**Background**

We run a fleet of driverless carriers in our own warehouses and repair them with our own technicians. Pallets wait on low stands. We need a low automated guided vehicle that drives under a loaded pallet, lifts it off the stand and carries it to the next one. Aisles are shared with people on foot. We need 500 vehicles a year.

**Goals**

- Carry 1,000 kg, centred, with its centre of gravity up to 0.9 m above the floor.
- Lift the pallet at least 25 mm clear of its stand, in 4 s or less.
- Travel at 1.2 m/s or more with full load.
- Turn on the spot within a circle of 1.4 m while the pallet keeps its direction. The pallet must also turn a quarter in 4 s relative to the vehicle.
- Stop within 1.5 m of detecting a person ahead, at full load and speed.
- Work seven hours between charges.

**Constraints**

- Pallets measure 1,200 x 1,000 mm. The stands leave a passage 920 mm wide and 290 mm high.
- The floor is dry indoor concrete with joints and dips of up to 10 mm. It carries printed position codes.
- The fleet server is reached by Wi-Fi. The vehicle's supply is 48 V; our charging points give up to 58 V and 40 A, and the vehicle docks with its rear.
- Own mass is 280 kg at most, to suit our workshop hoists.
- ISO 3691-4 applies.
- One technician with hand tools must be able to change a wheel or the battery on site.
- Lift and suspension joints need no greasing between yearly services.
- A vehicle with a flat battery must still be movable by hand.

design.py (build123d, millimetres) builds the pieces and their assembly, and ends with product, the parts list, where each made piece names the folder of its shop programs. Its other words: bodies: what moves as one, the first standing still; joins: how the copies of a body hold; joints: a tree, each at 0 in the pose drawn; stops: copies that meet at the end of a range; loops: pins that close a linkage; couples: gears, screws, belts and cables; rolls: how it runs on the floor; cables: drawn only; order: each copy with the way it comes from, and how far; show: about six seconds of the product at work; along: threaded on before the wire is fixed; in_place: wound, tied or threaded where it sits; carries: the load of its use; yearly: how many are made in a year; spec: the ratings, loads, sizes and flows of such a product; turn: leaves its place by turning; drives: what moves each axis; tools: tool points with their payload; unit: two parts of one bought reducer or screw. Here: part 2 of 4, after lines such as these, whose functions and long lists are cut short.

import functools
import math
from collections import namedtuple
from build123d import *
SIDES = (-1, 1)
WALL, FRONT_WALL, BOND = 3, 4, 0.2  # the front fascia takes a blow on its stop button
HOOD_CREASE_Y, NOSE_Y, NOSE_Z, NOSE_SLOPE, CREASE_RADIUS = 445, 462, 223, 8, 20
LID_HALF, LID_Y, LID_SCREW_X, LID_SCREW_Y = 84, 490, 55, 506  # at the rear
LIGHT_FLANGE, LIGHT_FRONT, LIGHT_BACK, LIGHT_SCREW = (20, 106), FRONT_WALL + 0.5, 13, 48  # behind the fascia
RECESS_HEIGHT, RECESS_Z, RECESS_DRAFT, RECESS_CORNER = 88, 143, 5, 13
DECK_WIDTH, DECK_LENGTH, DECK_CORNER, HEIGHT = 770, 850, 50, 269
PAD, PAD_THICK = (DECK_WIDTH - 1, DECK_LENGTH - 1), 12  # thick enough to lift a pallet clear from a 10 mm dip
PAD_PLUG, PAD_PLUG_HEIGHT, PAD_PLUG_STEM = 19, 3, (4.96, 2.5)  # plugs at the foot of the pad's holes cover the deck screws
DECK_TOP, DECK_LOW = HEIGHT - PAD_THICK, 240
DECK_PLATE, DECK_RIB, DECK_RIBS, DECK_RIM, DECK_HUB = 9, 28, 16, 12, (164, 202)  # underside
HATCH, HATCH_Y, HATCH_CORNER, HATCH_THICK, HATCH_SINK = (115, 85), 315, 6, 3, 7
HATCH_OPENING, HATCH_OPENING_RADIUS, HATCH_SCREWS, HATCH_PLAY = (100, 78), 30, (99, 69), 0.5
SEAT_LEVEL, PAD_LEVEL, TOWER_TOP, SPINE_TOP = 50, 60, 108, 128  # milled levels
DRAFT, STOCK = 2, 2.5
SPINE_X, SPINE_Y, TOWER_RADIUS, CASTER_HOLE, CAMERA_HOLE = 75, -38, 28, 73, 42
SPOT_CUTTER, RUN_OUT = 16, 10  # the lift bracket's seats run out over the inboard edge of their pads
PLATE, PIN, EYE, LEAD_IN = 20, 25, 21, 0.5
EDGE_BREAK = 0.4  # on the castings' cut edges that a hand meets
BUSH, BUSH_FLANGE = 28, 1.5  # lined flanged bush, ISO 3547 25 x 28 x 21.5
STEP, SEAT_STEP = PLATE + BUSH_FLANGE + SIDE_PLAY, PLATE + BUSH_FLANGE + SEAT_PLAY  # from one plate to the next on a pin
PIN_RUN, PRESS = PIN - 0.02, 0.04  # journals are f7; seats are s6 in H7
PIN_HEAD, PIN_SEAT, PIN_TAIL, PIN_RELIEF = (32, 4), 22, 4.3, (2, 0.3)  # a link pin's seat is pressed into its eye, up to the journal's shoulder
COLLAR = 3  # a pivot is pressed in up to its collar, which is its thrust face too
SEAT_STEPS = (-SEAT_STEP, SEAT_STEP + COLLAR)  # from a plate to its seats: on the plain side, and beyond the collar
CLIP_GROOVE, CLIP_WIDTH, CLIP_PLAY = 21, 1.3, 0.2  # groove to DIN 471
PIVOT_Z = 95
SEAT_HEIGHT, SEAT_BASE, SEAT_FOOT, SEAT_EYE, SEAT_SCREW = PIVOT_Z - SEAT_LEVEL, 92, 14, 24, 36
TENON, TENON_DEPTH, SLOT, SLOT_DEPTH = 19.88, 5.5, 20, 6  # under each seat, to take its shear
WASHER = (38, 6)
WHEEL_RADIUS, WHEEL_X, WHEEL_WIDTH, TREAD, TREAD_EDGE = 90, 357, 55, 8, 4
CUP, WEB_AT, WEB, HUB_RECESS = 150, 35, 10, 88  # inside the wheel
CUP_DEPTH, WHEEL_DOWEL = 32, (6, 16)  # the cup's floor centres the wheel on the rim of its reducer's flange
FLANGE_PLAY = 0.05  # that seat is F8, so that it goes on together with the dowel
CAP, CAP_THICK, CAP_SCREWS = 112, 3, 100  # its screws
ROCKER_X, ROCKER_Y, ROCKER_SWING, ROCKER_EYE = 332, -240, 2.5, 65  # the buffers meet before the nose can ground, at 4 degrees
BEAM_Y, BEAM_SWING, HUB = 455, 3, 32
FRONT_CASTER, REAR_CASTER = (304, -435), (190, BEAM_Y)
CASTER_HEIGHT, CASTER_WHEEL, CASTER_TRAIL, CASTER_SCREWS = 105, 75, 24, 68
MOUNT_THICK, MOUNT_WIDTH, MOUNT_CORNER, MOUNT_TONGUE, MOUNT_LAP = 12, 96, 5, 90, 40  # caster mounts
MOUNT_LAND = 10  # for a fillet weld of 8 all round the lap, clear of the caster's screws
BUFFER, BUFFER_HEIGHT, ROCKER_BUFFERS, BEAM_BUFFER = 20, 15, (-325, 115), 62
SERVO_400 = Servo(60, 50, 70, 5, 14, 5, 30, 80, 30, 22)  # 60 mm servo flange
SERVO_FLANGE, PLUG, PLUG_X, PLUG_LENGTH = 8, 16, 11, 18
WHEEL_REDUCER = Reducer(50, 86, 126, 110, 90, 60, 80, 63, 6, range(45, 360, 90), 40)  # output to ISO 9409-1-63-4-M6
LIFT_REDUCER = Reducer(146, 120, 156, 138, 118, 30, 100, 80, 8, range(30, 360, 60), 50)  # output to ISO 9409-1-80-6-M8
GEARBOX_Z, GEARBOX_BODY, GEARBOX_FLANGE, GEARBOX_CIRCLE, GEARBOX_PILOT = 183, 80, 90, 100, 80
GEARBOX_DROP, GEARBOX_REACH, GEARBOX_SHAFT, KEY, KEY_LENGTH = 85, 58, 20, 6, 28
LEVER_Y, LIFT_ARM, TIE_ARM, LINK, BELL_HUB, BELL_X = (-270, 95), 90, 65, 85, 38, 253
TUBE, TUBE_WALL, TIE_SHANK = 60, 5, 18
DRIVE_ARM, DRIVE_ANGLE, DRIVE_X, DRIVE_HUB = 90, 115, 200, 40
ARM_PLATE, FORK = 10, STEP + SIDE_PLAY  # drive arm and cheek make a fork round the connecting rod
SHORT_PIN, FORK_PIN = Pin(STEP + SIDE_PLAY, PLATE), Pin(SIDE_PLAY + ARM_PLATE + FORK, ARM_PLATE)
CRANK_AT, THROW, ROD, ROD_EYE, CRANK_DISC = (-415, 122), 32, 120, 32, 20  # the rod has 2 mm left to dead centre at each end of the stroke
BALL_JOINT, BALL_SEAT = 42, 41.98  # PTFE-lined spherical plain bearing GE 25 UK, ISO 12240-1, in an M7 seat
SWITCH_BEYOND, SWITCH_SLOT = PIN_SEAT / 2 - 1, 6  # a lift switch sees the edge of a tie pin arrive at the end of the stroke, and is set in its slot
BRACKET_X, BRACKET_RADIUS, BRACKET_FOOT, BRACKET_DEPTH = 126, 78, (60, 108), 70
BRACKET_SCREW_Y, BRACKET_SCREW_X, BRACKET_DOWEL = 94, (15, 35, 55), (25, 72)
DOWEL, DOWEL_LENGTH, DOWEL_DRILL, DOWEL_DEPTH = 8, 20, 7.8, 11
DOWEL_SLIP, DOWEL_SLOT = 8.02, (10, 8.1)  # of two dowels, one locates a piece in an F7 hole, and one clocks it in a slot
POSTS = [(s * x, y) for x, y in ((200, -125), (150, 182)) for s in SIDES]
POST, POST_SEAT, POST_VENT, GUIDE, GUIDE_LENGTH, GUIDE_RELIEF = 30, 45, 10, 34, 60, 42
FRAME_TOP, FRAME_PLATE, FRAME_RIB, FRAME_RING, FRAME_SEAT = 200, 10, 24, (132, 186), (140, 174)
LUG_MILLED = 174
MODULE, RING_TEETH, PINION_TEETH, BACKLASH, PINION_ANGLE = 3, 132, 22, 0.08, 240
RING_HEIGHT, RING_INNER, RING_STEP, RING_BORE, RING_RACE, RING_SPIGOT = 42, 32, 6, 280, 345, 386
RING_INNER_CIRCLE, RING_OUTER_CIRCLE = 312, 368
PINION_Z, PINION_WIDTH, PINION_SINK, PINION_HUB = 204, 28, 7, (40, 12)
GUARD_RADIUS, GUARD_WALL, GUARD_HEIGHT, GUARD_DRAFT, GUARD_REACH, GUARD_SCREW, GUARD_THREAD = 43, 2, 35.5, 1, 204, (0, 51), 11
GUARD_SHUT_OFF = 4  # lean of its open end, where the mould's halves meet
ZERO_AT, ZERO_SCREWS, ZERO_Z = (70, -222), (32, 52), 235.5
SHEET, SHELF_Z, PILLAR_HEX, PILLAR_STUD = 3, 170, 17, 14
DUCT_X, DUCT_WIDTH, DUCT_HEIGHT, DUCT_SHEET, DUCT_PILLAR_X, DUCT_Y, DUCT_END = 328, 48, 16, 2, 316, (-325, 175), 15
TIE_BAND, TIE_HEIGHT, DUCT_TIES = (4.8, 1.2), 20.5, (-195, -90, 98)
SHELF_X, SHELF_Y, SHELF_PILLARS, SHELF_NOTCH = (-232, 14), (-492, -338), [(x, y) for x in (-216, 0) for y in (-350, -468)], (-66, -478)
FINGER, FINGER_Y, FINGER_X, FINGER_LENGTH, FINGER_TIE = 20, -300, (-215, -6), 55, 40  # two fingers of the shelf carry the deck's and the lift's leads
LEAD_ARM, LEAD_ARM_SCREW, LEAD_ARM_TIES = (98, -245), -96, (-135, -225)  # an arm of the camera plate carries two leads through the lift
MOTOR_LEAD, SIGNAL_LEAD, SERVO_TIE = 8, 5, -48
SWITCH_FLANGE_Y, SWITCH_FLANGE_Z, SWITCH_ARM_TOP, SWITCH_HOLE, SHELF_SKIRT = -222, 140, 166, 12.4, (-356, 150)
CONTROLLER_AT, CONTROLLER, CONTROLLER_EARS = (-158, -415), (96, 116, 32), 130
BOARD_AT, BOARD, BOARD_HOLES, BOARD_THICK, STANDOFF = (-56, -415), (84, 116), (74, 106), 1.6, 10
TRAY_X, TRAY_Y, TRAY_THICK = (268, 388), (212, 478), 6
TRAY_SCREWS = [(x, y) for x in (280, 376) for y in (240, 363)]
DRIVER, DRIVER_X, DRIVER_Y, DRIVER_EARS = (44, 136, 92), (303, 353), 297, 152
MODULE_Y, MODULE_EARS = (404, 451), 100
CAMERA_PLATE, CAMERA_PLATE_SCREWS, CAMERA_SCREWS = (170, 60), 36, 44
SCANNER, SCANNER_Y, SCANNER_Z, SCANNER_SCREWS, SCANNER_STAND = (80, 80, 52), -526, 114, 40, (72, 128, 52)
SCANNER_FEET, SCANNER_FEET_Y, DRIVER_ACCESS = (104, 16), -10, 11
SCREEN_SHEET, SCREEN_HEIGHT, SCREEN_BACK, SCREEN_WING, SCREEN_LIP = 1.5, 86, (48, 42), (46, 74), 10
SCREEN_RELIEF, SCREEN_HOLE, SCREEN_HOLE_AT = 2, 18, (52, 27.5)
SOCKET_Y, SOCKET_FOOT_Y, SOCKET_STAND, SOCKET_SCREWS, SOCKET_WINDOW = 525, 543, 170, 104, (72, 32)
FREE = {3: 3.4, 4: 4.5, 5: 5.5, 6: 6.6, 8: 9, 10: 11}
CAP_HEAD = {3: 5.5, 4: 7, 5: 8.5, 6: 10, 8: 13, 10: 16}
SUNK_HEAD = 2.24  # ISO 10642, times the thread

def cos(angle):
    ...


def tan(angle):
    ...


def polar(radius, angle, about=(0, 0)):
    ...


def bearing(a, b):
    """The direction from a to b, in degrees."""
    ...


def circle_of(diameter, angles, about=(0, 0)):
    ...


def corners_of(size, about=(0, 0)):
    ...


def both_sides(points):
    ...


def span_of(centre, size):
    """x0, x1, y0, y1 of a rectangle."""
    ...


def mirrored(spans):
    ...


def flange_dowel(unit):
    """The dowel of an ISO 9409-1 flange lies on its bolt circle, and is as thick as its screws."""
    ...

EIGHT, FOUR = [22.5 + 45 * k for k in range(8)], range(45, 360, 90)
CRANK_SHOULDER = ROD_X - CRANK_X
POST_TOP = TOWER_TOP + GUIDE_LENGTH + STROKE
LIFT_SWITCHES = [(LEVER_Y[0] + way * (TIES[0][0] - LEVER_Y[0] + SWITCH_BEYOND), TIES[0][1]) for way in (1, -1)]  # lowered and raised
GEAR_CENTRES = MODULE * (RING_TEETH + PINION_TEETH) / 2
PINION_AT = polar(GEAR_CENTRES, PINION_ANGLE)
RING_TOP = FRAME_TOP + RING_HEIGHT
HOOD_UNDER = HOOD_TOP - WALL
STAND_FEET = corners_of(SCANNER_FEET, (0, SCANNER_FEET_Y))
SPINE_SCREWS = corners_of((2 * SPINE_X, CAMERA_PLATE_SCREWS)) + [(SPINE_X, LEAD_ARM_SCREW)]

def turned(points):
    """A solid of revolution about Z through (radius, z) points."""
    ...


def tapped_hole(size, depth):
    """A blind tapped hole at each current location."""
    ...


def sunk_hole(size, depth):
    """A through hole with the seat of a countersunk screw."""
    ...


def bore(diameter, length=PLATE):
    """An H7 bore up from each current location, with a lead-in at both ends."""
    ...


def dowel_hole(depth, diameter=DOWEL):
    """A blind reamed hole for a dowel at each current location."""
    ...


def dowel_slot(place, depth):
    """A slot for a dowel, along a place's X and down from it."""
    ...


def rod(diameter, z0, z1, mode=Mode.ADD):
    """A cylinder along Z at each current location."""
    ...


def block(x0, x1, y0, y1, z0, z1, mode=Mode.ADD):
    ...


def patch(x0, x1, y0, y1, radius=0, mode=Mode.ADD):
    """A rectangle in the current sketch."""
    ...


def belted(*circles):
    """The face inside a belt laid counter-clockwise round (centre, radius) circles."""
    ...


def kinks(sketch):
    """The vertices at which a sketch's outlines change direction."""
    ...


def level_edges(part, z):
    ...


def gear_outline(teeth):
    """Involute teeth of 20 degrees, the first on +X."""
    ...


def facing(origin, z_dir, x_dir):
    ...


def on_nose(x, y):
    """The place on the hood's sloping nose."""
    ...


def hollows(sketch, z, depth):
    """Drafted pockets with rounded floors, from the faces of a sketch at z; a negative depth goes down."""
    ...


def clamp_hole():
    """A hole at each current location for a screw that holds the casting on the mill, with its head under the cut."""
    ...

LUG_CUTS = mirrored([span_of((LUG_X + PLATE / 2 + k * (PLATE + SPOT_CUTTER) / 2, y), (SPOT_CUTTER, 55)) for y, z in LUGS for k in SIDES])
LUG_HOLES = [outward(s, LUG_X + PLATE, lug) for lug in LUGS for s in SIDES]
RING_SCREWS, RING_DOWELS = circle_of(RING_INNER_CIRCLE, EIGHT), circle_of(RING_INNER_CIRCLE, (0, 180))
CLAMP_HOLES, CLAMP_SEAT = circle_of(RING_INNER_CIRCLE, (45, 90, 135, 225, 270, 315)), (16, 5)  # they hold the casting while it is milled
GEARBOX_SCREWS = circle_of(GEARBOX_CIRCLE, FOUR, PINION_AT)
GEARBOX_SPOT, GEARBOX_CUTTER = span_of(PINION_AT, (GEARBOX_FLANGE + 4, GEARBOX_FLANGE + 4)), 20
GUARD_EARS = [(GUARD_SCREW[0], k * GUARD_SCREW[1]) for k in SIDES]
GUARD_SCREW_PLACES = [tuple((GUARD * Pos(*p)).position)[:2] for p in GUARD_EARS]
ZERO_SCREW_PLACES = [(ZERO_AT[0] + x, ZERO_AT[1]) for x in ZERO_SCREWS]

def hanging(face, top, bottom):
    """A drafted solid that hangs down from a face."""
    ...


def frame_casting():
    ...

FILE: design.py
def make_lift_frame():
    with BuildPart() as part:
        add(frame_casting())
        split(bisect_by=Plane.XY.offset(FRAME_TOP), keep=Keep.BOTTOM)
        split(bisect_by=Plane.XY.offset(TOWER_TOP), keep=Keep.TOP)
        with BuildSketch(Plane.XY.offset(LUG_MILLED)):  # the cheeks of the lugs
            for x0, x1, y0, y1 in LUG_CUTS:
                with Locations(((x0 + x1) / 2, (y0 + y1) / 2)):
                    SlotOverall(y1 - y0, SPOT_CUTTER, rotation=90)
        extrude(amount=-50, mode=Mode.SUBTRACT)
        with BuildSketch(Plane.XY.offset(GEARBOX_Z)):
            patch(*GEARBOX_SPOT, GEARBOX_CUTTER / 2)
        extrude(amount=-15, mode=Mode.SUBTRACT)
        with Locations(LUG_HOLES):
            r = PIN_SEAT / 2
            add(turned([(0, 0), (r + LEAD_IN, 0), (r, -LEAD_IN), (r, -PLATE), (0, -PLATE)]), mode=Mode.SUBTRACT)
        with Locations([(*p, TOWER_TOP) for p in POSTS]):  # bush seats, H7; the step above them is the upper stop
            r = GUIDE / 2
            add(turned([(0, 0), (r + LEAD_IN, 0), (r, LEAD_IN), (r, GUIDE_LENGTH), (GUIDE_RELIEF / 2, GUIDE_LENGTH), (GUIDE_RELIEF / 2, 100), (0, 100)]), mode=Mode.SUBTRACT)
        with Locations((*PINION_AT, GEARBOX_Z)):
            bore(GEARBOX_PILOT, FRAME_TOP - GEARBOX_Z)
        with Locations([(*p, FRAME_TOP) for p in GEARBOX_SCREWS]):
            CounterBoreHole(FREE[6] / 2, 5.5, 7, 20)
        with Locations([(*p, FRAME_TOP) for p in CLAMP_HOLES]):
            clamp_hole()
        with Locations([(*p, FRAME_TOP) for p in RING_SCREWS]):
            tapped_hole(8, 16)
        dowel_slot(Pos(*RING_DOWELS[0], FRAME_TOP), DOWEL_DEPTH)
        with Locations((*RING_DOWELS[1], FRAME_TOP)):  # the dowel nearer to the pinion locates the ring
            dowel_hole(DOWEL_DEPTH, DOWEL_SLIP)
        with Locations([(*p, FRAME_TOP) for p in ZERO_SCREW_PLACES]):
            Hole(2.5, 12)
        with Locations([(*p, FRAME_TOP) for p in GUARD_SCREW_PLACES]):
            tapped_hole(5, GUARD_THREAD)
    return part.part


def deck_pockets():
    with BuildSketch() as sketch:
        RectangleRounded(DECK_WIDTH - 2 * DECK_RIM, DECK_LENGTH - 2 * DECK_RIM, DECK_CORNER - DECK_RIM)
        Circle(DECK_HUB[1], mode=Mode.SUBTRACT)
        with PolarLocations(DECK_LENGTH / 2, DECK_RIBS, 180 / DECK_RIBS):
            Rectangle(DECK_LENGTH, DECK_RIB, mode=Mode.SUBTRACT)
        near, far, spread = HATCH_Y - HATCH[1] / 2 - 8, HATCH_Y + HATCH[1] / 2 + 8, tan(180 / DECK_RIBS)
        Polygon((near * spread, near), (far * spread, far), (-far * spread, far), (-near * spread, near), align=None, mode=Mode.SUBTRACT)  # pad under the hatch
        patch(ZERO_AT[0] - 28, ZERO_AT[0] + 12, ZERO_AT[1] - 12, -DECK_HUB[0], mode=Mode.SUBTRACT)
        fillet(kinks(sketch), 5)
        Circle(DECK_HUB[0])
    return sketch.sketch


DECK_PILOT_RADIUS, DECK_SEAT_RADIUS = RING_RACE / 2 + 0.45, RING_SPIGOT / 2 + 1
DECK_CLAMPS = circle_of(920, FOUR) + circle_of(470, range(0, 360, 90))  # under the pad; they hold the casting while it is milled
DECK_SCREWS, HATCH_PLACES = circle_of(RING_OUTER_CIRCLE, EIGHT), corners_of(HATCH_SCREWS, (0, HATCH_Y))
HATCH_SEAT = span_of((0, HATCH_Y), (HATCH[0] + 2 * HATCH_PLAY, HATCH[1] + 2 * HATCH_PLAY))


@functools.cache
def deck_casting():
    top, low = DECK_TOP + STOCK, DECK_LOW - STOCK
    with BuildPart() as part:
        with BuildSketch(mode=Mode.PRIVATE) as outline:
            RectangleRounded(DECK_WIDTH, DECK_LENGTH, DECK_CORNER)
        add(hanging(outline.sketch, top, low))
        add(hollows(deck_pockets(), low - 1, DECK_TOP - DECK_PLATE - low + 1), mode=Mode.SUBTRACT)
    return part.part


def make_deck():
    with BuildPart() as part:
        add(deck_casting())
        split(bisect_by=Plane.XY.offset(DECK_TOP), keep=Keep.BOTTOM)
        split(bisect_by=Plane.XY.offset(DECK_LOW), keep=Keep.TOP)
        levels = part.faces().filter_by(Plane.XY).group_by(Axis.Z)
        chamfer([edge for k in (0, -1) for edge in levels[k].sort_by(SortBy.AREA)[-1].outer_wire().edges()], EDGE_BREAK)
        pilot = DECK_PILOT_RADIUS  # the ring's seat, with a pilot for its bore; hub, ribs and rim lie in one plane
        add(turned([(pilot - LEAD_IN, DECK_LOW), (pilot, DECK_LOW + LEAD_IN), (pilot, RING_TOP), (DECK_SEAT_RADIUS, RING_TOP), (DECK_SEAT_RADIUS, DECK_LOW)]), mode=Mode.SUBTRACT)
        with Locations([(*p, DECK_TOP) for p in DECK_CLAMPS]):
            clamp_hole()
        with BuildSketch(Plane.XY.offset(DECK_TOP)):
            patch(*HATCH_SEAT, HATCH_CORNER + HATCH_PLAY)
        extrude(amount=-HATCH_SINK, mode=Mode.SUBTRACT)
        with BuildSketch(Plane.XY.offset(DECK_TOP)):  # it reaches the battery's isolator
            patch(*span_of((0, HATCH_Y), HATCH_OPENING), HATCH_OPENING_RADIUS)
        extrude(amount=-20, mode=Mode.SUBTRACT)
        with Locations([(*p, DECK_TOP - HATCH_SINK) for p in HATCH_PLACES]):
            tapped_hole(3, 7)
        with Locations([(*p, DECK_TOP) for p in DECK_SCREWS]):
            sunk_hole(8, DECK_TOP - RING_TOP)
        with Locations(Pos(*ZERO_AT, DECK_LOW) * Rot(180, 0, 0)):  # for the zero switch's target
            tapped_hole(5, 10)
    return part.part


BRACKET_BASE = SEAT_LEVEL - CRANK_AT[1]
BRACKET_HOLES = [facing((k * BRACKET_SCREW_Y, BRACKET_BASE + SEAT_FOOT, z), (0, 1, 0), (1, 0, 0)) for k in SIDES for z in BRACKET_SCREW_X]
BRACKET_DOWEL_HOLES = [facing((k * BRACKET_DOWEL[1], BRACKET_BASE, BRACKET_DOWEL[0]), (0, -1, 0), (1, 0, 0)) for k in SIDES]


@functools.cache
def bracket_casting():
    """Z runs along the gearmotor's axis from its flange, Y is up."""
    foot_top = BRACKET_BASE + SEAT_FOOT + 4
    with BuildPart() as part:
        with BuildSketch(Plane.XY.offset(-STOCK)):
            with Locations((0, BRACKET_BASE)):
                SlotCenterToCenter(-2 * BRACKET_BASE, 2 * BRACKET_RADIUS, rotation=90)
            patch(-BRACKET_FOOT[1], BRACKET_FOOT[1], BRACKET_BASE - STOCK + 0.5, 2 * BRACKET_RADIUS, mode=Mode.INTERSECT)
        extrude(amount=PLATE + STOCK, taper=DRAFT)
        with BuildSketch(Plane.XY.offset(-STOCK)):
            for span in mirrored([(*BRACKET_FOOT, BRACKET_BASE - STOCK, foot_top)]):
                patch(*span, 3.5)
        extrude(amount=BRACKET_DEPTH + STOCK, taper=1)
        for side in SIDES:  # gussets
            with BuildSketch(Plane.XY.offset(PLATE - 1)):
                patch(*span_of((side * 68, foot_top + 20), (11, 50)))
            with BuildSketch(Plane.XY.offset(BRACKET_DEPTH - 4)):
                patch(*span_of((side * 68, foot_top - 1), (8, 8)))
            loft()
        with BuildSketch(Plane.XY.offset(-STOCK)):
            Circle(LIFT_REDUCER.pilot / 2 - 3)
        extrude(amount=PLATE + STOCK, taper=-DRAFT, mode=Mode.SUBTRACT)
    return part.part


def make_lift_bracket():
    with BuildPart() as part:
        add(bracket_casting())
        split(bisect_by=Plane.XY, keep=Keep.TOP)
        split(bisect_by=Plane.XZ.offset(-BRACKET_BASE), keep=Keep.BOTTOM)
        r = LIFT_REDUCER.pilot / 2
        add(turned([(0, 0), (r + LEAD_IN, 0), (r, LEAD_IN), (r, PLATE), (0, PLATE)]), mode=Mode.SUBTRACT)
        with Locations([Pos(*p) * Rot(180, 0, 0) for p in circle_of(LIFT_REDUCER.circle, EIGHT)]):
            tapped_hole(8, 15)
        with Locations(BRACKET_HOLES):
            rod(FREE[10], -SEAT_FOOT, 0, Mode.SUBTRACT)
            rod(18, 0, 6, Mode.SUBTRACT)
        dowel_slot(BRACKET_DOWEL_HOLES[0], DOWEL_DEPTH)
        with Locations(BRACKET_DOWEL_HOLES[1]):
            dowel_hole(DOWEL_DEPTH, DOWEL_SLIP)
    return part.part


CORE_RADIUS = WHEEL_RADIUS - TREAD
WHEEL_SCREWS, CAP_PLACES = circle_of(WHEEL_REDUCER.holes, WHEEL_REDUCER.angles), circle_of(CAP_SCREWS, (90, 210, 330))


def make_wheel_core():
    """Z runs outward from the wheel's inner face."""
    hole, seat, web_out, ledge = WHEEL_REDUCER.recess / 2, (WHEEL_REDUCER.output + FLANGE_PLAY) / 2, WEB_AT + WEB, WHEEL_WIDTH - CAP_THICK
    with BuildPart() as part:
        add(turned([(CUP / 2, 0), (CORE_RADIUS, 0), (CORE_RADIUS, WHEEL_WIDTH), (CAP / 2, WHEEL_WIDTH), (CAP / 2, ledge), (HUB_RECESS / 2, ledge), (HUB_RECESS / 2, web_out),
                    (hole, web_out), (hole, WEB_AT), (seat, WEB_AT), (seat, CUP_DEPTH + LEAD_IN), (seat + LEAD_IN, CUP_DEPTH), (CUP / 2, CUP_DEPTH)]))
        chamfer([level_edges(part, z).filter_by(GeomType.CIRCLE).sort_by(SortBy.RADIUS)[0] for z in (0, web_out, ledge, WHEEL_WIDTH)], EDGE_BREAK)
        with Locations(WHEEL_SCREWS):
            rod(FREE[6], WEB_AT, web_out, Mode.SUBTRACT)
        with Locations(flange_dowel(WHEEL_REDUCER)):
            rod(WHEEL_DOWEL[0], WEB_AT, web_out, Mode.SUBTRACT)
        with Locations([(*p, ledge) for p in CAP_PLACES]):
            tapped_hole(3, 7)
    return part.part


def make_tyre():
    with BuildPart() as part:
        rod(2 * WHEEL_RADIUS, 0, WHEEL_WIDTH)
        fillet(part.edges().filter_by(GeomType.CIRCLE), TREAD_EDGE)
        rod(2 * CORE_RADIUS, 0, WHEEL_WIDTH, Mode.SUBTRACT)
    return part.part


# ================================================================ plates, links and pins
def seat_outline(stock=0):
    with BuildSketch() as sketch:
        patch(-SEAT_BASE / 2, SEAT_BASE / 2, -SEAT_HEIGHT - stock, SEAT_FOOT - SEAT_HEIGHT)
        patch(-SEAT_EYE, SEAT_EYE, -SEAT_HEIGHT, 0)
        Circle(SEAT_EYE)
        fillet([v for v in kinks(sketch) if v.Y > -SEAT_HEIGHT + 1], 3)
        half, tip = TENON / 2 + stock, -SEAT_HEIGHT - TENON_DEPTH
        flank = [(half - 1 - stock, tip), (half, tip + 1 + stock), (half, -SEAT_HEIGHT)]
        Polygon(*flank, *[(-x, y) for x, y in flank[::-1]], align=None)
    return sketch.sketch


def plate(outline, bores, thickness=PLATE):
    """A plate, skimmed to its thickness at most, with H7 bores given as (place, diameter)."""
    with BuildPart() as part:
        extrude(outline, amount=thickness, dir=(0, 0, 1))
        for place, diameter in bores:
            with Locations(place):
                bore(diameter, thickness)
    return part.part


SEAT_BORES = [((0, 0), BUSH)]
BELL_BORES = [((0, 0), PIN), ((LIFT_ARM, 0), PIN_SEAT), ((0, TIE_ARM), PIN_SEAT)]
ARM_BORES, CHEEK_BORES = [((DRIVE_ARM, 0), PIN_SEAT)], [((DRIVE_ARM, 0), PIN)]
LINK_BORES = [((0, 0), BUSH), ((LINK, 0), BUSH)]
TIE_BORES = [((0, 0), BUSH), ((LEVER_Y[1] - LEVER_Y[0], 0), BUSH)]
ROD_BORES = [((0, 0), BALL_SEAT), ((ROD, 0), BUSH)]
ROCKER_WHEEL = (-ROCKER_Y, WHEEL_RADIUS - PIVOT_Z)
ROCKER_BORES = [((0, 0), PIN), (ROCKER_WHEEL, WHEEL_REDUCER.pilot)]
ROCKER_SCREWS = circle_of(WHEEL_REDUCER.circle, EIGHT, ROCKER_WHEEL)
ROCKER_CLAMPS = [(-85, 32), (105, 6), (140, 6)]  # they hold it while it is bored
BEAM_BORES = [((0, 0), PIN)]


def make_bearing_seat():
    with BuildPart() as part:
        add(plate(seat_outline(), SEAT_BORES))
        with Locations([facing((s * SEAT_SCREW, -SEAT_HEIGHT, PLATE / 2), (0, 1, 0), (1, 0, 0)) for s in SIDES]):
            rod(FREE[10], 0, SEAT_FOOT, Mode.SUBTRACT)
    return part.part


def bell_outline():
    return belted(((0, 0), BELL_HUB), ((LIFT_ARM, 0), EYE), ((0, TIE_ARM), EYE))


def make_bell_crank():
    return plate(bell_outline(), BELL_BORES)


def arm_outline():
    with BuildSketch() as sketch:
        add(belted(((0, 0), DRIVE_HUB), ((DRIVE_ARM, 0), EYE)))
        Circle(TUBE / 2 + 0.2, mode=Mode.SUBTRACT)
    return sketch.sketch


def make_drive_arm():
    return plate(arm_outline(), ARM_BORES, ARM_PLATE)


def make_drive_cheek():
    return plate(arm_outline(), CHEEK_BORES, ARM_PLATE)


def link_outline():
    return belted(((0, 0), EYE), ((LINK, 0), EYE))


def make_lift_link():
    return plate(link_outline(), LINK_BORES)


def tie_outline():
    with BuildSketch() as sketch:
        patch(0, TIE_BORES[1][0][0], -TIE_SHANK / 2, TIE_SHANK / 2)
        with Locations([place for place, _ in TIE_BORES]):
            Circle(EYE)
        fillet(kinks(sketch), 30)
    return sketch.sketch


def make_tie_rod():
    return plate(tie_outline(), TIE_BORES)


def rod_outline():
    return belted(((0, 0), ROD_EYE), ((ROD, 0), EYE))


def make_connecting_rod():
    return plate(rod_outline(), ROD_BORES)


def buffer_land(reach, level, angle):
    """The height, from the pivot, of an edge that meets its buffer at the end of the swing."""
    return level + BUFFER_HEIGHT + (abs(reach) + BUFFER / 2) * tan(angle) - PIVOT_Z


MOUNT_TOP = CASTER_HEIGHT + MOUNT_THICK - PIVOT_Z


def rocker_outline():
    """X runs from the pivot toward the wheel, Y is up."""
    step = FRONT_CASTER[1] + MOUNT_TONGUE - ROCKER_Y
    front, rear = (y - ROCKER_Y for y in ROCKER_BUFFERS)
    front_land, rear_land = (buffer_land(x, PAD_LEVEL, ROCKER_SWING) for x in (front, rear))
    lap = [(step - MOUNT_LAP, MOUNT_TOP), (step, MOUNT_TOP)]
    with BuildSketch() as sketch:
        Polygon(*lap, (step, 0), (front - 16, front_land), (front + 16, front_land), (-20, -HUB), (20, -HUB), (80, -22), (ROCKER_WHEEL[0], -16), (rear - 16, rear_land), (rear + 16, rear_land),
                (rear + 16, rear_land + 16), (ROCKER_WHEEL[0], HUB), (0, 36), (step + 10, MOUNT_TOP + 32), (step - MOUNT_LAP, MOUNT_TOP + 16), align=None)
        with Locations(ROCKER_WHEEL):
            Circle(ROCKER_EYE)
        fillet([v for v in kinks(sketch) if abs(v.Y - MOUNT_TOP) > 0.01], 6)
    return sketch.sketch


def make_rocker():
    with BuildPart() as part:
        add(plate(rocker_outline(), ROCKER_BORES))
        for places, diameter in ((ROCKER_SCREWS, 8), (ROCKER_CLAMPS, FREE[8])):
            with Locations(places):
                rod(diameter, 0, PLATE, Mode.SUBTRACT)
    return part.part


def beam_outline():
    step, land = REAR_CASTER[0] - MOUNT_TONGUE, buffer_land(BEAM_BUFFER, SEAT_LEVEL, BEAM_SWING)
    half = [(20, -HUB), (BEAM_BUFFER - 16, land), (step, land), (step, MOUNT_TOP), (step + MOUNT_LAP, MOUNT_TOP), (step + MOUNT_LAP, MOUNT_TOP + 14), (step, MOUNT_TOP + 24)]
    with BuildSketch() as sketch:
        Polygon(*half, *[(-x, y) for x, y in half[::-1]], align=None)
        fillet([v for v in kinks(sketch) if abs(v.Y - MOUNT_TOP) > 0.01], 6)
    return sketch.sketch


def make_caster_beam():
    return plate(beam_outline(), BEAM_BORES)


CASTER_PLACES = corners_of((CASTER_SCREWS, CASTER_SCREWS))


def make_caster_mount():
    """The origin is over the caster's swivel; the tongue points to +Y. The beam laps it at X = 0, a rocker on its +X side."""
    half, beam_side, rocker_side = MOUNT_WIDTH / 2, -PLATE / 2 - MOUNT_LAND, ROCKER_X + PLATE + MOUNT_LAND - FRONT_CASTER[0]
    with BuildPart() as part:
        with BuildSketch() as sketch:
            Polygon((-half, -half), (half, -half), (rocker_side, half), (rocker_side, MOUNT_TONGUE), (beam_side, MOUNT_TONGUE), (-half, half), align=None)
            fillet(sketch.vertices(), MOUNT_CORNER)
            with Locations(CASTER_PLACES):
                Circle(FREE[8] / 2, mode=Mode.SUBTRACT)
        extrude(amount=MOUNT_THICK)
    return part.part


def make_torque_tube():
    with BuildPart() as part:
        rod(TUBE, -BELL_X, BELL_X)
        rod(TUBE - 2 * TUBE_WALL, -BELL_X, BELL_X, Mode.SUBTRACT)
    return part.part


def relief(diameter, shoulder, way):
    """The points of a grinding relief, from a shoulder along the pin."""
    r, end = diameter / 2, shoulder + way * PIN_RELIEF[0]
    return [(r - PIN_RELIEF[1], shoulder), (r - PIN_RELIEF[1], end), (r, end)][::way]


def headed_pin(pin):
    """From the underside of its head: journal, press seat and circlip groove."""
    head, run, seat, groove = PIN_HEAD[0] / 2, PIN_RUN / 2, (PIN_SEAT + PRESS) / 2, CLIP_GROOVE / 2
    clip, end = sum(pin) + CLIP_PLAY, sum(pin) + PIN_TAIL
    return turned([(0, -PIN_HEAD[1]), (head - LEAD_IN, -PIN_HEAD[1]), (head, LEAD_IN - PIN_HEAD[1]), (head, 0), *relief(PIN_RUN, 0, 1), (run, pin.journal), *relief(2 * seat, pin.journal, 1),
                   (seat, clip), (groove, clip), (groove, clip + CLIP_WIDTH), (seat, clip + CLIP_WIDTH), (seat, end - 1), (seat - 1, end), (0, end)])


def make_link_pin():
    return headed_pin(SHORT_PIN)


def make_drive_pin():
    return headed_pin(FORK_PIN)


PIVOT_END = PLATE + SEAT_STEPS[1]


def pivot_pin(*lead):
    """Its press seat starts at z = 0; collar and journal follow."""
    collar, run = PIN_HEAD[0] / 2, PIN_RUN / 2
    return turned([*lead, *relief(PIN + PRESS, PLATE, -1), (collar, PLATE), (collar, PLATE + COLLAR), *relief(PIN_RUN, PLATE + COLLAR, 1), (run, PIVOT_END - 1), (run - 1, PIVOT_END), (0, PIVOT_END)])


def make_lever_pivot():
    seat = (PIN + PRESS) / 2
    return pivot_pin((0, 0), (seat - 1, 0), (seat, 1))


def make_rocker_pivot():
    """Its second journal passes the plate's bore freely."""
    run = PIN_RUN / 2
    return pivot_pin((0, -SEAT_STEP), (run - 1, -SEAT_STEP), (run, 1 - SEAT_STEP), (run, LEAD_IN), ((PIN + PRESS) / 2, LEAD_IN))


POST_LENGTH, POST_PRESS, POST_RUN = POST_TOP - TOWER_TOP + POST_SEAT, POST + 0.06, POST - 0.15


def post_profile(stock=0):
    press, run, c = POST_PRESS / 2 + stock, POST_RUN / 2 + stock, 1 + stock
    return [(0, 0), (press - c, 0), (press, c), (press, POST_SEAT - 1), (run, POST_SEAT - 1), (run, POST_LENGTH - c), (run - c, POST_LENGTH), (0, POST_LENGTH)]


def make_guide_post():
    with BuildPart() as part:
        add(turned(post_profile()))
        with Locations((0, 0, POST_LENGTH)):
            tapped_hole(8, 17)
    return part.part


def make_end_washer():
    with BuildPart() as part:
        rod(WASHER[0], 0, WASHER[1])
        with Locations((0, 0, WASHER[1])):
            sunk_hole(8, WASHER[1])
    return part.part


CRANK_SCREWS = circle_of(LIFT_REDUCER.holes, LIFT_REDUCER.angles)
CRANK_TOP, CRANK_SINK, CRANK_SPIGOT = CRANK_SHOULDER + PLATE - 0.1, 9, (LIFT_REDUCER.recess - 0.06, 5)  # the spigot is e7, so that it goes in together with the dowel


def make_crank():
    with BuildPart() as part:
        r, tip = CRANK_SPIGOT[0] / 2, -CRANK_SPIGOT[1]
        add(turned([(0, tip), (r - LEAD_IN, tip), (r, tip + LEAD_IN), (r, 0), (LIFT_REDUCER.output / 2, 0), (LIFT_REDUCER.output / 2, CRANK_DISC), (0, CRANK_DISC)]))
        with Locations((THROW, 0)):
            r = PIN_RUN / 2
            add(turned([(0, CRANK_DISC), (r, CRANK_DISC), (r, CRANK_TOP - LEAD_IN), (r - LEAD_IN, CRANK_TOP), (0, CRANK_TOP)]))
        with Locations(flange_dowel(LIFT_REDUCER)):
            rod(DOWEL, 0, CRANK_DISC, Mode.SUBTRACT)
        with Locations((THROW, 0, CRANK_TOP)):
            tapped_hole(8, 17)
        with Locations(CRANK_SCREWS):
            rod(FREE[8], 0, CRANK_DISC, Mode.SUBTRACT)
            rod(14, CRANK_DISC - CRANK_SINK, CRANK_DISC, Mode.SUBTRACT)
    return part.part


KEYWAY_TO = GEARBOX_SHAFT / 2 + 2.8  # DIN 6885


def make_pinion():
    with BuildPart() as part:
        extrude(gear_outline(PINION_TEETH), amount=PINION_WIDTH, dir=(0, 0, 1))
        rod(PINION_HUB[0], -PINION_HUB[1], 0)
        with Locations((0, 0, -PINION_HUB[1])):
            bore(GEARBOX_SHAFT, PINION_HUB[1] + PINION_WIDTH - PINION_SINK)
        rod(WASHER[0] + 2, PINION_WIDTH - PINION_SINK, PINION_WIDTH, Mode.SUBTRACT)
        block(0, KEYWAY_TO, -KEY / 2, KEY / 2, -PINION_HUB[1], PINION_WIDTH, Mode.SUBTRACT)
    return part.part


def guard_body(wall):
    """The pinion guard as a solid: its outside, or with a wall its inside. X points away from the deck's axis."""
    with BuildPart() as part:
        with BuildSketch():
            SlotCenterPoint((-GUARD_RADIUS / 2, 0), (0, 0), 2 * (GUARD_RADIUS - wall))
        extrude(amount=GUARD_HEIGHT - wall, taper=GUARD_DRAFT)
        fillet(level_edges(part, GUARD_HEIGHT - wall), GUARD_WALL + 1 - wall)
        with Locations((-GEAR_CENTRES, 0)):  # it ends short of the ring's teeth
            add(turned([(0, 0), (GUARD_REACH, 0), (GUARD_REACH + GUARD_HEIGHT * tan(GUARD_SHUT_OFF), GUARD_HEIGHT), (0, GUARD_HEIGHT)]), mode=Mode.SUBTRACT)
    return part.part


def make_pinion_guard():
    with BuildPart() as part:
        add(guard_body(0))
        extrude(belted(*[(p, 6.5) for p in GUARD_EARS]), amount=SHEET, dir=(0, 0, 1), taper=GUARD_DRAFT)
        add(guard_body(GUARD_WALL), mode=Mode.SUBTRACT)
        with Locations(GUARD_EARS):
            rod(FREE[5], 0, SHEET, Mode.SUBTRACT)
    return part.part


def pillar(length):
    """Hexagon bar, with an M8 stud below and an M5 hole above."""
    with BuildPart() as part:
        with BuildSketch():
            RegularPolygon(PILLAR_HEX / 2, 6, major_radius=False)
        extrude(amount=length)
        add(turned([(0, 0), (3, 0), (3, -3), (4, -3), (4, 1 - PILLAR_STUD), (3, -PILLAR_STUD), (0, -PILLAR_STUD)]))
        with Locations((0, 0, length)):
            tapped_hole(5, 12)
    return part.part


TALL_PILLAR, SHORT_PILLAR = HOOD_UNDER - PAD_LEVEL, SHELF_Z - PAD_LEVEL


def make_hood_pillar():
    return pillar(TALL_PILLAR)


def make_shelf_pillar():
    return pillar(SHORT_PILLAR)


# ================================================================ sheet
def make_wheel_cap():
    with BuildPart() as part:
        rod(CAP - 1, 0, CAP_THICK)
        with Locations([(*p, CAP_THICK) for p in CAP_PLACES]):
            sunk_hole(3, CAP_THICK)
    return part.part


def make_deck_pad():
    with BuildPart() as part:
        with BuildSketch():
            RectangleRounded(*PAD, DECK_CORNER)
            patch(*HATCH_SEAT, HATCH_CORNER + HATCH_PLAY, Mode.SUBTRACT)
            with Locations(DECK_SCREWS):
                Circle(PAD_PLUG / 2, mode=Mode.SUBTRACT)
        extrude(amount=PAD_THICK)
    return part.part


def make_hatch():
    with BuildPart() as part:
        with BuildSketch():
            RectangleRounded(*HATCH, HATCH_CORNER)
        extrude(amount=HATCH_THICK)
        with Locations([(*p, HATCH_THICK) for p in corners_of(HATCH_SCREWS)]):
            sunk_hole(3, HATCH_THICK)
    return part.part


TRAY_MID = sum(TRAY_X) / 2
DRIVER_SCREWS = [(x, DRIVER_Y + k * DRIVER_EARS / 2) for x in DRIVER_X for k in SIDES]
MODULE_SCREWS = [(TRAY_MID + k * MODULE_EARS / 2, y) for y in MODULE_Y for k in SIDES]

def make_heat_plate():
    """X = 0 is its middle, Y is the robot's."""
    with BuildPart() as part:
        with BuildSketch():
            patch(TRAY_X[0] - TRAY_MID, TRAY_X[1] - TRAY_MID, *TRAY_Y, 24)
            with Locations([(x - TRAY_MID, y) for x, y in DRIVER_SCREWS + MODULE_SCREWS]):
                Circle(2, mode=Mode.SUBTRACT)
        extrude(amount=TRAY_THICK)
        with Locations([(x - TRAY_MID, y, TRAY_THICK) for x, y in TRAY_SCREWS]):
            sunk_hole(5, TRAY_THICK)
    return part.part


CAMERA_PLACES = corners_of((CAMERA_SCREWS, CAMERA_SCREWS))


def make_camera_plate():
    with BuildPart() as part:
        with BuildSketch():
            RectangleRounded(*CAMERA_PLATE, 6)
            patch(SPINE_X - FINGER / 2, LEAD_ARM[0] + FINGER / 2, LEAD_ARM_SCREW - FINGER / 2, 0, 6)
            patch(LEAD_ARM[0] - FINGER / 2, LEAD_ARM[0] + FINGER / 2, LEAD_ARM[1], LEAD_ARM_SCREW + FINGER, 6)
            for places, diameter in ((SPINE_SCREWS, FREE[5]), (CAMERA_PLACES, FREE[4]), ([(0, 0)], 24)):
                with Locations(places):
                    Circle(diameter / 2, mode=Mode.SUBTRACT)
        extrude(amount=SHEET)
    return part.part


def make_zero_bracket():
    with BuildPart() as part:
        with BuildSketch():
            patch(-13, ZERO_SCREWS[1] + 10, -12, 12, 6)
            Circle(SWITCH_HOLE / 2, mode=Mode.SUBTRACT)
            with Locations([(x, 0) for x in ZERO_SCREWS]):
                Circle(FREE[5] / 2, mode=Mode.SUBTRACT)
        extrude(amount=SHEET)
    return part.part


def folded(middle, thickness):
    """The section of a bent sheet round its middle line; the inside radius is one thickness."""
    ways = [bearing(a, b) for a, b in zip(middle, middle[1:])]
    turns = [0] + [(b - a + 180) % 360 - 180 for a, b in zip(ways, ways[1:])] + [0]
    normals = [way + 90 + turn / 2 for way, turn in zip(ways[:1] + ways, turns)]
    left, right = ([polar(k * thickness / 2 / cos(t / 2), n, p) for p, n, t in zip(middle, normals, turns)] for k in (1, -1))
    with BuildSketch() as sketch:
        Polygon(*right, *left[::-1], align=None)
        for a, b, turn in zip(left[1:-1], right[1:-1], turns[1:-1]):
            for corner, radius in zip((a, b) if turn > 0 else (b, a), (thickness, 2 * thickness)):
                fillet(sketch.vertices().sort_by_distance((*corner, 0))[0], radius)
    return sketch.sketch


DUCT_MID, DUCT_LENGTH = sum(DUCT_Y) / 2, DUCT_Y[1] - DUCT_Y[0] + 2 * DUCT_END
DUCT_SECTION = [(s * (DUCT_WIDTH - DUCT_SHEET) / 2, z) for s, z in ((-1, DUCT_HEIGHT), (-1, DUCT_SHEET / 2), (1, DUCT_SHEET / 2), (1, DUCT_HEIGHT))]
DUCT_HOLES = [(DUCT_PILLAR_X - DUCT_X, y - DUCT_MID) for y in DUCT_Y]


def make_cable_duct():
    with BuildPart() as part:
        extrude(Plane.XZ * folded(DUCT_SECTION, DUCT_SHEET), amount=DUCT_LENGTH / 2, both=True)
        with Locations(DUCT_HOLES):
            rod(FREE[5], 0, DUCT_SHEET, Mode.SUBTRACT)
    return part.part


STAND_TOP = SCANNER_Z - SCREEN_SHEET
STAND_LOW, STAND_HIGH, STAND_WALL = PAD_LEVEL + SHEET / 2, STAND_TOP - SHEET / 2, (SCANNER_STAND[0] - SHEET) / 2
STAND_SECTION = [(-SCANNER_STAND[1] / 2, STAND_LOW), (-STAND_WALL, STAND_LOW), (-STAND_WALL, STAND_HIGH), (STAND_WALL, STAND_HIGH), (STAND_WALL, STAND_LOW), (SCANNER_STAND[1] / 2, STAND_LOW)]
SCANNER_PLACES = [(0, k * SCANNER_SCREWS * 0.4) for k in SIDES]


def make_scanner_stand():
    with BuildPart() as part:
        extrude(Plane.XZ * folded(STAND_SECTION, SHEET), amount=SCANNER_STAND[2] / 2, both=True)
        with Locations(STAND_FEET):
            rod(FREE[5], PAD_LEVEL, PAD_LEVEL + SHEET, Mode.SUBTRACT)
        with Locations(SCANNER_PLACES):
            rod(FREE[4], STAND_TOP - SHEET, STAND_TOP, Mode.SUBTRACT)
    return part.part


def screen_floor():
    """Its corners, from the tip of the -x wing round the back."""
    x, y = SCREEN_BACK
    tip = x + SCREEN_WING[0], y - SCREEN_WING[1]
    half = [(x, y), tip, (tip[0] - SCREEN_LIP, tip[1] - SCREEN_LIP)]
    return [(-x, y) for x, y in half[1::-1]] + half + [(-half[2][0], half[2][1])]


SCREEN_WALLS = [(polar(SCREEN_RELIEF, bearing(a, b), a), polar(SCREEN_RELIEF, bearing(b, a), b)) for a, b in zip(screen_floor(), screen_floor()[1:4])]
SCREEN_SECTION = [(-SCREEN_SHEET, SCREEN_SHEET / 2), (1.5 * SCREEN_SHEET, SCREEN_SHEET / 2), (1.5 * SCREEN_SHEET, SCREEN_HEIGHT)]
WING = bearing(*SCREEN_WALLS[0])
SCREEN_GROMMET = facing((*polar(SCREEN_HOLE_AT[0], WING, SCREEN_WALLS[0][0]), SCREEN_HOLE_AT[1]), polar(1, WING + 90), (0, 0, 1)) * Pos(0, 0, SCREEN_SHEET)


def make_scanner_screen():
    """A tray that closes the scanner's slot from behind."""
    with BuildPart() as part:
        with BuildSketch():
            Polygon(*screen_floor()[::-1], align=None)
            with Locations(SCANNER_PLACES):
                Circle(FREE[4] / 2, mode=Mode.SUBTRACT)
            with Locations(STAND_FEET):  # a driver reaches the stand's screws
                Circle(DRIVER_ACCESS / 2, mode=Mode.SUBTRACT)
        extrude(amount=SCREEN_SHEET)
        for a, b in SCREEN_WALLS:
            edge = Plane(a, polar(1, bearing(a, b) + 90), polar(1, bearing(a, b)))
            extrude(edge * folded(SCREEN_SECTION, SCREEN_SHEET), amount=math.dist(a, b), dir=edge.z_dir)
        with Locations(SCREEN_GROMMET):  # for the scanner's leads
            rod(SCREEN_HOLE, -SCREEN_SHEET, 2 * SCREEN_SHEET, Mode.SUBTRACT)
    return part.part


def under_lid(y):
    """The middle of the flange that carries the lid."""
    return y, on_nose(0, y).position.Z - (WALL + SHEET / 2 + 0.05) / cos(NOSE_SLOPE)


SOCKET_SECTION = [(SOCKET_FOOT_Y + 10, STAND_LOW), (SOCKET_Y - SHEET / 2, STAND_LOW), under_lid(SOCKET_Y - SHEET / 2), under_lid(LID_Y + 2)]
SOCKET_WIDTH = SOCKET_STAND - 4
SOCKET_PLACES = corners_of((SOCKET_SCREWS - 20, 24), (0, RECESS_Z))


def make_socket_stand():
    with BuildPart() as part:
        extrude(Plane.YZ * folded(SOCKET_SECTION, SHEET), amount=SOCKET_WIDTH / 2, both=True)
        with BuildSketch(Plane.XZ.offset(-SOCKET_Y)):
            patch(*span_of((0, RECESS_Z), SOCKET_WINDOW), 4)
            with Locations(SOCKET_PLACES):
                Circle(1.5)
        extrude(amount=SHEET, mode=Mode.SUBTRACT)
        with Locations(both_sides([(SPINE_X, SOCKET_FOOT_Y)])):
            rod(FREE[5], PAD_LEVEL, PAD_LEVEL + SHEET, Mode.SUBTRACT)
        with Locations([on_nose(s * LID_SCREW_X, LID_SCREW_Y) for s in SIDES]):
            Hole(1.5, 10)
    return part.part


CONTROLLER_PLACES = corners_of((CONTROLLER[0] - 16, CONTROLLER_EARS), CONTROLLER_AT)
BOARD_PLACES = corners_of(BOARD_HOLES, BOARD_AT)
SHELF_SECTION = [(SHELF_X[1], SHELF_Z + SHEET / 2), (SHELF_X[0] + SHEET / 2, SHELF_Z + SHEET / 2), (SHELF_X[0] + SHEET / 2, SWITCH_FLANGE_Z)]
SHELF_HOLES = [(SHELF_PILLARS, FREE[5]), (CONTROLLER_PLACES + BOARD_PLACES, 3)]
SHELF_FINGERS = [span for x in FINGER_X for span in ((x, x + FINGER, SHELF_Y[1], FINGER_Y), (x, x + FINGER_LENGTH, FINGER_Y - FINGER / 2, FINGER_Y + FINGER / 2, 3))]
SCANNER_ROOM = (SHELF_NOTCH[0], SHELF_X[1], SHELF_Y[0], SHELF_NOTCH[1])


def make_shelf():
    with BuildPart() as part:
        extrude(Plane.XZ.offset(-SHELF_Y[0]) * folded(SHELF_SECTION, SHEET), amount=SHELF_Y[1] - SHELF_Y[0], dir=(0, 1, 0))
        with BuildSketch(Plane.YZ.offset(SHELF_X[0])):  # its flange reaches back to carry the lift switches
            patch(SHELF_Y[1], SWITCH_FLANGE_Y, SWITCH_FLANGE_Z, SWITCH_ARM_TOP)
            with Locations(LIFT_SWITCHES):
                SlotCenterToCenter(SWITCH_SLOT, SWITCH_HOLE, mode=Mode.SUBTRACT)
        extrude(amount=SHEET)
        with BuildSketch(Plane.XY.offset(SHELF_Z)):
            for span in SHELF_FINGERS:
                patch(*span)
        extrude(amount=SHEET)
        block(*SCANNER_ROOM, SHELF_Z, SHELF_Z + SHEET, Mode.SUBTRACT)
        block(SHELF_X[0], SHELF_X[0] + SHEET, SHELF_Y[0], SHELF_SKIRT[0], 0, SHELF_SKIRT[1], Mode.SUBTRACT)  # room for the caster
        for places, diameter in SHELF_HOLES:
            with Locations(places):
                rod(diameter, SHELF_Z, SHELF_Z + SHEET, Mode.SUBTRACT)
    return part.part


# ================================================================ bare circuit boards
def board(size, holes):
    with BuildPart() as part:
        with BuildSketch():
            Rectangle(*size)
            with Locations(holes):
                Circle(1.6, mode=Mode.SUBTRACT)
        extrude(amount=BOARD_THICK)
    return part.part


BOARD_PLUGS = {  # keyed JST PH sockets
    **{name: (13 * k - 26, 47) for k, name in enumerate(("controller", "raised", "lowered", "zero", "speaker"))},
    **{name: (13 * k, -47) for k, name in zip((-2, 0, 1, 2), ("right light", "right sonar", "left sonar", "left light"))},
}
LIGHT_BOARD_HOLES = [(0, k * LIGHT_SCREW) for k in SIDES]


def make_io_board():
    return board(BOARD, corners_of(BOARD_HOLES))


def make_light_board():
    return board(LIGHT_FLANGE, LIGHT_BOARD_HOLES)


# ================================================================ bought: fasteners and bearings
def socket(across, top, depth):
    with BuildSketch(Plane.XY.offset(top)) as sketch:
        RegularPolygon(across / 2, 6, major_radius=False)
    extrude(sketch.sketch, amount=-depth, mode=Mode.SUBTRACT)


def shank(size, length):
    return [(0, -length), (size / 2 - 0.5, -length), (size / 2, 0.5 - length)]


@functools.cache
def make_screw(name):
    """Socket screws by their standard's name, such as ISO4762 M8x25."""
    kind, sizes = name.split(" M")
    size, length = (int(n) for n in sizes.split("x"))
    r, key = size / 2, {3: 2.5, 4: 3, 5: 4, 6: 5, 8: 6, 10: 8}[size]
    with BuildPart() as part:
        if kind == "ISO4762":
            head = CAP_HEAD[size] / 2
            add(turned([*shank(size, length), (r, 0), (head, 0), (head, 0.9 * size), (head - 0.08 * size, size), (0, size)]))
            socket(key, size, 0.55 * size)
        elif kind == "ISO7380":
            add(turned([*shank(size, length), (r, 0), (1.9 * r, 0), (1.9 * r, 0.16 * r), (1.72 * r, 0.44 * r), (1.3 * r, 0.85 * r), (0.76 * r, 1.1 * r), (0, 1.1 * r)]))
            socket(0.6 * size, 1.1 * r, 0.6 * r)
        else:
            add(turned([*shank(size, length), (r, r - SUNK_HEAD * r), (SUNK_HEAD * r, 0), (0, 0)]))
            socket(0.62 * size, 0, 0.36 * size)
    return part.part


def make_tapping_screw():
    return turned([(0, -9.5), (0.3, -9.5), (1.45, -7.2), (1.45, 0), (2.8, 0), (2.8, 1.4), (1.9, 2.4), (0, 2.4)])


def make_dowel(diameter, length):
    r, c = diameter / 2, diameter / 10
    return turned([(0, 0), (r - c, 0), (r, c), (r, length - c), (r - c, length), (0, length)])


def make_washer(inside, outside, thickness):
    return turned([(inside / 2, 0), (outside / 2, 0), (outside / 2, thickness), (inside / 2, thickness)])


def make_grommet():
    """Its groove starts at z = 0."""
    hole, lip, far = SCREEN_HOLE / 2, 1.5, SCREEN_SHEET
    return turned([(hole - 2, -lip), (hole + 2, -lip), (hole + 2, 0), (hole, 0), (hole, far), (hole + 2, far), (hole + 2, far + lip), (hole - 2, far + lip)])


def tie_loop(span, height, radius=0):
    """A cable tie as drawn up round something whose underside is at z = 0."""
    width, thickness = TIE_BAND
    with BuildPart() as part:
        with BuildSketch(Plane.XZ):
            patch(-span / 2 - thickness, span / 2 + thickness, -thickness, height + thickness, radius + thickness)
            patch(-4, 4, height, height + 5)
            patch(-span / 2, span / 2, 0, height, radius, Mode.SUBTRACT)
        extrude(amount=width / 2, both=True)
    return part.part


def make_cable_tie():
    return tie_loop(DUCT_WIDTH, TIE_HEIGHT, 2 * DUCT_SHEET)


def make_lead_tie():
    return tie_loop(FINGER, SHEET + MOTOR_LEAD)


def make_servo_tie():
    return tie_loop(SERVO_400.flange, SERVO_400.flange + (PLUG + MOTOR_LEAD) / 2, 12)


def make_pad_plug():
    """Its stem grips in the screw's socket."""
    with BuildPart() as part:
        rod(PAD_PLUG, 0, PAD_PLUG_HEIGHT)
        with BuildSketch():
            RegularPolygon(PAD_PLUG_STEM[0] / 2, 6, major_radius=False)
        extrude(amount=-PAD_PLUG_STEM[1])
    return part.part


def make_bush():
    inside, length = PIN / 2 + 0.04, PLATE + BUSH_FLANGE
    return turned([(inside + 0.4, 0), (17.5, 0), (17.5, BUSH_FLANGE), (BUSH / 2, BUSH_FLANGE), (BUSH / 2, length - 0.5), (BUSH / 2 - 0.3, length), (inside, length), (inside, 0.4)])


def make_guide_bush():
    inside = POST / 2 + 0.04
    return turned([(inside + 0.4, 0), (GUIDE / 2, 0), (GUIDE / 2, GUIDE_LENGTH - 1), (GUIDE / 2 - 0.4, GUIDE_LENGTH), (inside, GUIDE_LENGTH), (inside, 0.4)])


def make_circlip():
    with BuildPart() as part:
        with BuildSketch():
            with Locations((0, -0.6)):
                Circle(12.7)
            patch(-5, 5, 9.5, 14.7, 1.5)
            Circle(CLIP_GROOVE / 2, mode=Mode.SUBTRACT)
            patch(-0.8, 0.8, 0, 20, mode=Mode.SUBTRACT)
        extrude(amount=1.2)
    return part.part


def make_joint_ball():
    with BuildPart() as part:
        with Locations((0, 0, PLATE / 2)):
            Sphere(17.75)
        rod(BALL_JOINT, 0, PLATE, Mode.INTERSECT)
        rod(PIN, 0, PLATE, Mode.SUBTRACT)
    return part.part


def make_joint_ring():
    with BuildPart() as part:
        rod(BALL_JOINT, 2, PLATE - 2)
        with Locations((0, 0, PLATE / 2)):
            Sphere(17.8, mode=Mode.SUBTRACT)
    return part.part


def make_key():
    with BuildPart() as part:
        with BuildSketch(Plane.YZ.offset(GEARBOX_SHAFT / 2 - 3.5)):
            SlotOverall(KEY_LENGTH, KEY, rotation=90)
        extrude(amount=KEY)
    return part.part


def make_buffer():
    return turned([*shank(6, 12), (3, 0), (BUFFER / 2, 0), (BUFFER / 2, BUFFER_HEIGHT), (0, BUFFER_HEIGHT)])


def make_inner_ring():
    with BuildPart() as part:
        add(turned([(RING_BORE / 2, 0), (RING_RACE / 2 - 0.5, 0), (RING_RACE / 2 - 0.5, RING_INNER), (RING_BORE / 2, RING_INNER)]))
        with Locations((0, 0, (RING_STEP + RING_INNER) / 2)):  # the row of balls
            Torus(RING_RACE / 2, 6)
        with Locations([(*p, RING_INNER) for p in RING_SCREWS]):
            CounterBoreHole(FREE[8] / 2, 7, 9, RING_INNER)
        with Locations(RING_DOWELS):
            rod(DOWEL, 0, DOWEL_DEPTH + 1, Mode.SUBTRACT)
    return part.part


def make_gear_ring():
    with BuildPart() as part:
        extrude(Pos(0, 0, RING_STEP) * gear_outline(RING_TEETH), amount=RING_INNER - RING_STEP, dir=(0, 0, 1))
        rod(RING_SPIGOT, RING_STEP, RING_HEIGHT)
        rod(RING_RACE + 1, 0, RING_HEIGHT, Mode.SUBTRACT)
        with Locations((0, 0, (RING_STEP + RING_INNER) / 2)):
            Torus(RING_RACE / 2, 6.05, mode=Mode.SUBTRACT)
        with Locations(DECK_SCREWS):
            rod(8, RING_HEIGHT - 18, RING_HEIGHT, Mode.SUBTRACT)
    return part.part


# ================================================================ bought: casters
CASTER_AXLE = (0, CASTER_TRAIL, CASTER_WHEEL / 2)


def make_caster_plate():
    with BuildPart() as part:
        with BuildSketch(Plane.XY.offset(CASTER_HEIGHT)):
            RectangleRounded(88, 88, 8)
            with Locations(CASTER_PLACES):
                Circle(4, mode=Mode.SUBTRACT)
        extrude(amount=-10)
        rod(74, 86, 95)
        add(turned([(0, 86), (24, 86), (24, 90), (30, 90), (30, 96), (0, 96)]), mode=Mode.SUBTRACT)
    return part.part


def make_caster_fork():
    with BuildPart() as part:
        add(turned([(0, 78), (35, 78), (35, 85.5), (23.95, 85.5), (23.95, 90.05), (29.95, 90.05), (29.95, 95.95), (0, 95.95)]))
        with BuildSketch(Plane.YZ):
            add(belted((CASTER_AXLE[1:], 15), ((24, 74), 6), ((-24, 74), 6)))
            with Locations(CASTER_AXLE[1:]):
                Circle(7.55, mode=Mode.SUBTRACT)
        extrude(amount=7, both=True)
    return part.part


def make_caster_wheels():
    r = CASTER_WHEEL / 2
    half = [(7.5, 7.1), (14, 7.1), (14, 8), (r - 2, 8), (r, 10), (r, 30), (r - 2, 32), (r - 9, 32), (r - 11, 28), (11, 28), (11, 32), (0, 32)]
    return turned(half + [(x, -z) for x, z in half[::-1]])


# ================================================================ bought: servos and reducers; Z runs along the shaft from the flange
def servo_holes(servo):
    return circle_of(servo.circle, FOUR)


def servo_section(servo):
    """Square, with its corners relieved for the screws."""
    with BuildSketch() as sketch:
        Rectangle(servo.flange, servo.flange)
        for x, y in servo_holes(servo):
            with Locations((x * 1.3, y * 1.3)):
                RectangleRounded(abs(x) * 0.6 + 2.2 * servo.screw, abs(y) * 0.6 + 2.2 * servo.screw, servo.screw, mode=Mode.SUBTRACT)
    return sketch.sketch


def plug_mouth(servo, kind):
    """Each lead leaves an angled plug on top, toward the flange."""
    x, z = (-PLUG_X, 20 - servo.stator) if kind == "motor" else (PLUG_X, -servo.stator - servo.brake - 2)
    return x, (servo.flange + PLUG) / 2, z


def servo_plug(servo, kind):
    x, y, z = plug_mouth(servo, kind)
    block(x - PLUG / 2, x + PLUG / 2, y - PLUG / 2 - 6, y + PLUG / 2, z - PLUG_LENGTH, z)


def keyed_hub(servo, length):
    """A reducer's input hub, which takes the servo's keyed shaft (DIN 6885); the servo's flange is at z = 0."""
    with BuildPart() as part:
        rod(servo.flange / 2, 4, length)
        bore = servo.shaft / 2 + 0.01
        add(turned([(0, 4), (bore + LEAD_IN, 4), (bore, 4 + LEAD_IN), (bore, servo.reach), (0, servo.reach)]), mode=Mode.SUBTRACT)
        block(0, (servo.shaft + servo.key) / 2 - 0.2, -servo.key / 2, servo.key / 2, 4, servo.reach, Mode.SUBTRACT)
    return part.part


def make_servo_stator(servo):
    with BuildPart() as part:
        with BuildSketch():
            RectangleRounded(servo.flange, servo.flange, 5)
            with Locations(servo_holes(servo)):
                Circle(FREE[servo.screw] / 2, mode=Mode.SUBTRACT)
        extrude(amount=-SERVO_FLANGE)
        extrude(Pos(0, 0, -SERVO_FLANGE) * servo_section(servo), amount=servo.stator - SERVO_FLANGE, dir=(0, 0, -1))
        rod(servo.pilot - 0.04, 0, 3)
        servo_plug(servo, "motor")
        rod(servo.shaft + 0.08, -servo.stator, 3, Mode.SUBTRACT)
        rod(servo.flange * 0.55 + 1, 10 - servo.stator, -16, Mode.SUBTRACT)
    return part.part


def make_servo_rotor(servo):
    with BuildPart() as part:
        rod(servo.shaft, -servo.stator - servo.brake - 8, servo.reach)
        block(0, (servo.shaft + servo.key) / 2 - 0.5, -servo.key / 2, servo.key / 2, 7, servo.reach - 3)  # key
        rod(servo.flange * 0.55, 10.1 - servo.stator, -16.1)
        rod(servo.flange * 0.6, -servo.stator - 10, -servo.stator - 6)  # brake disc
        rod(servo.flange * 0.45, -servo.stator - servo.brake - 9, -servo.stator - servo.brake - 8)  # code disc
    return part.part


def make_servo_brake(servo):
    with BuildPart() as part:
        extrude(Pos(0, 0, -servo.stator) * servo_section(servo), amount=servo.brake, dir=(0, 0, -1))
        rod(servo.shaft + 2, -servo.stator - servo.brake, -servo.stator, Mode.SUBTRACT)
        rod(servo.flange * 0.6 + 2, -servo.stator - 10.2, -servo.stator - 5.8, Mode.SUBTRACT)
    return part.part


def make_servo_encoder(servo):
    front = -servo.stator - servo.brake
    with BuildPart() as part:
        extrude(Pos(0, 0, front) * servo_section(servo), amount=servo.encoder, dir=(0, 0, -1))
        servo_plug(servo, "encoder")
        rod(servo.flange * 0.7, front - servo.encoder + 4, front, Mode.SUBTRACT)
    return part.part


def adapter(servo, length):
    """The square housing that takes a servo, which stands at z = 0."""
    with BuildPart() as part:
        with BuildSketch():
            RectangleRounded(servo.flange, servo.flange, 5)
        extrude(amount=length)
        rod(servo.pilot, 0, 4, Mode.SUBTRACT)
        with Locations(servo_holes(servo)):
            rod(servo.screw, 0, 15, Mode.SUBTRACT)
    return part.part
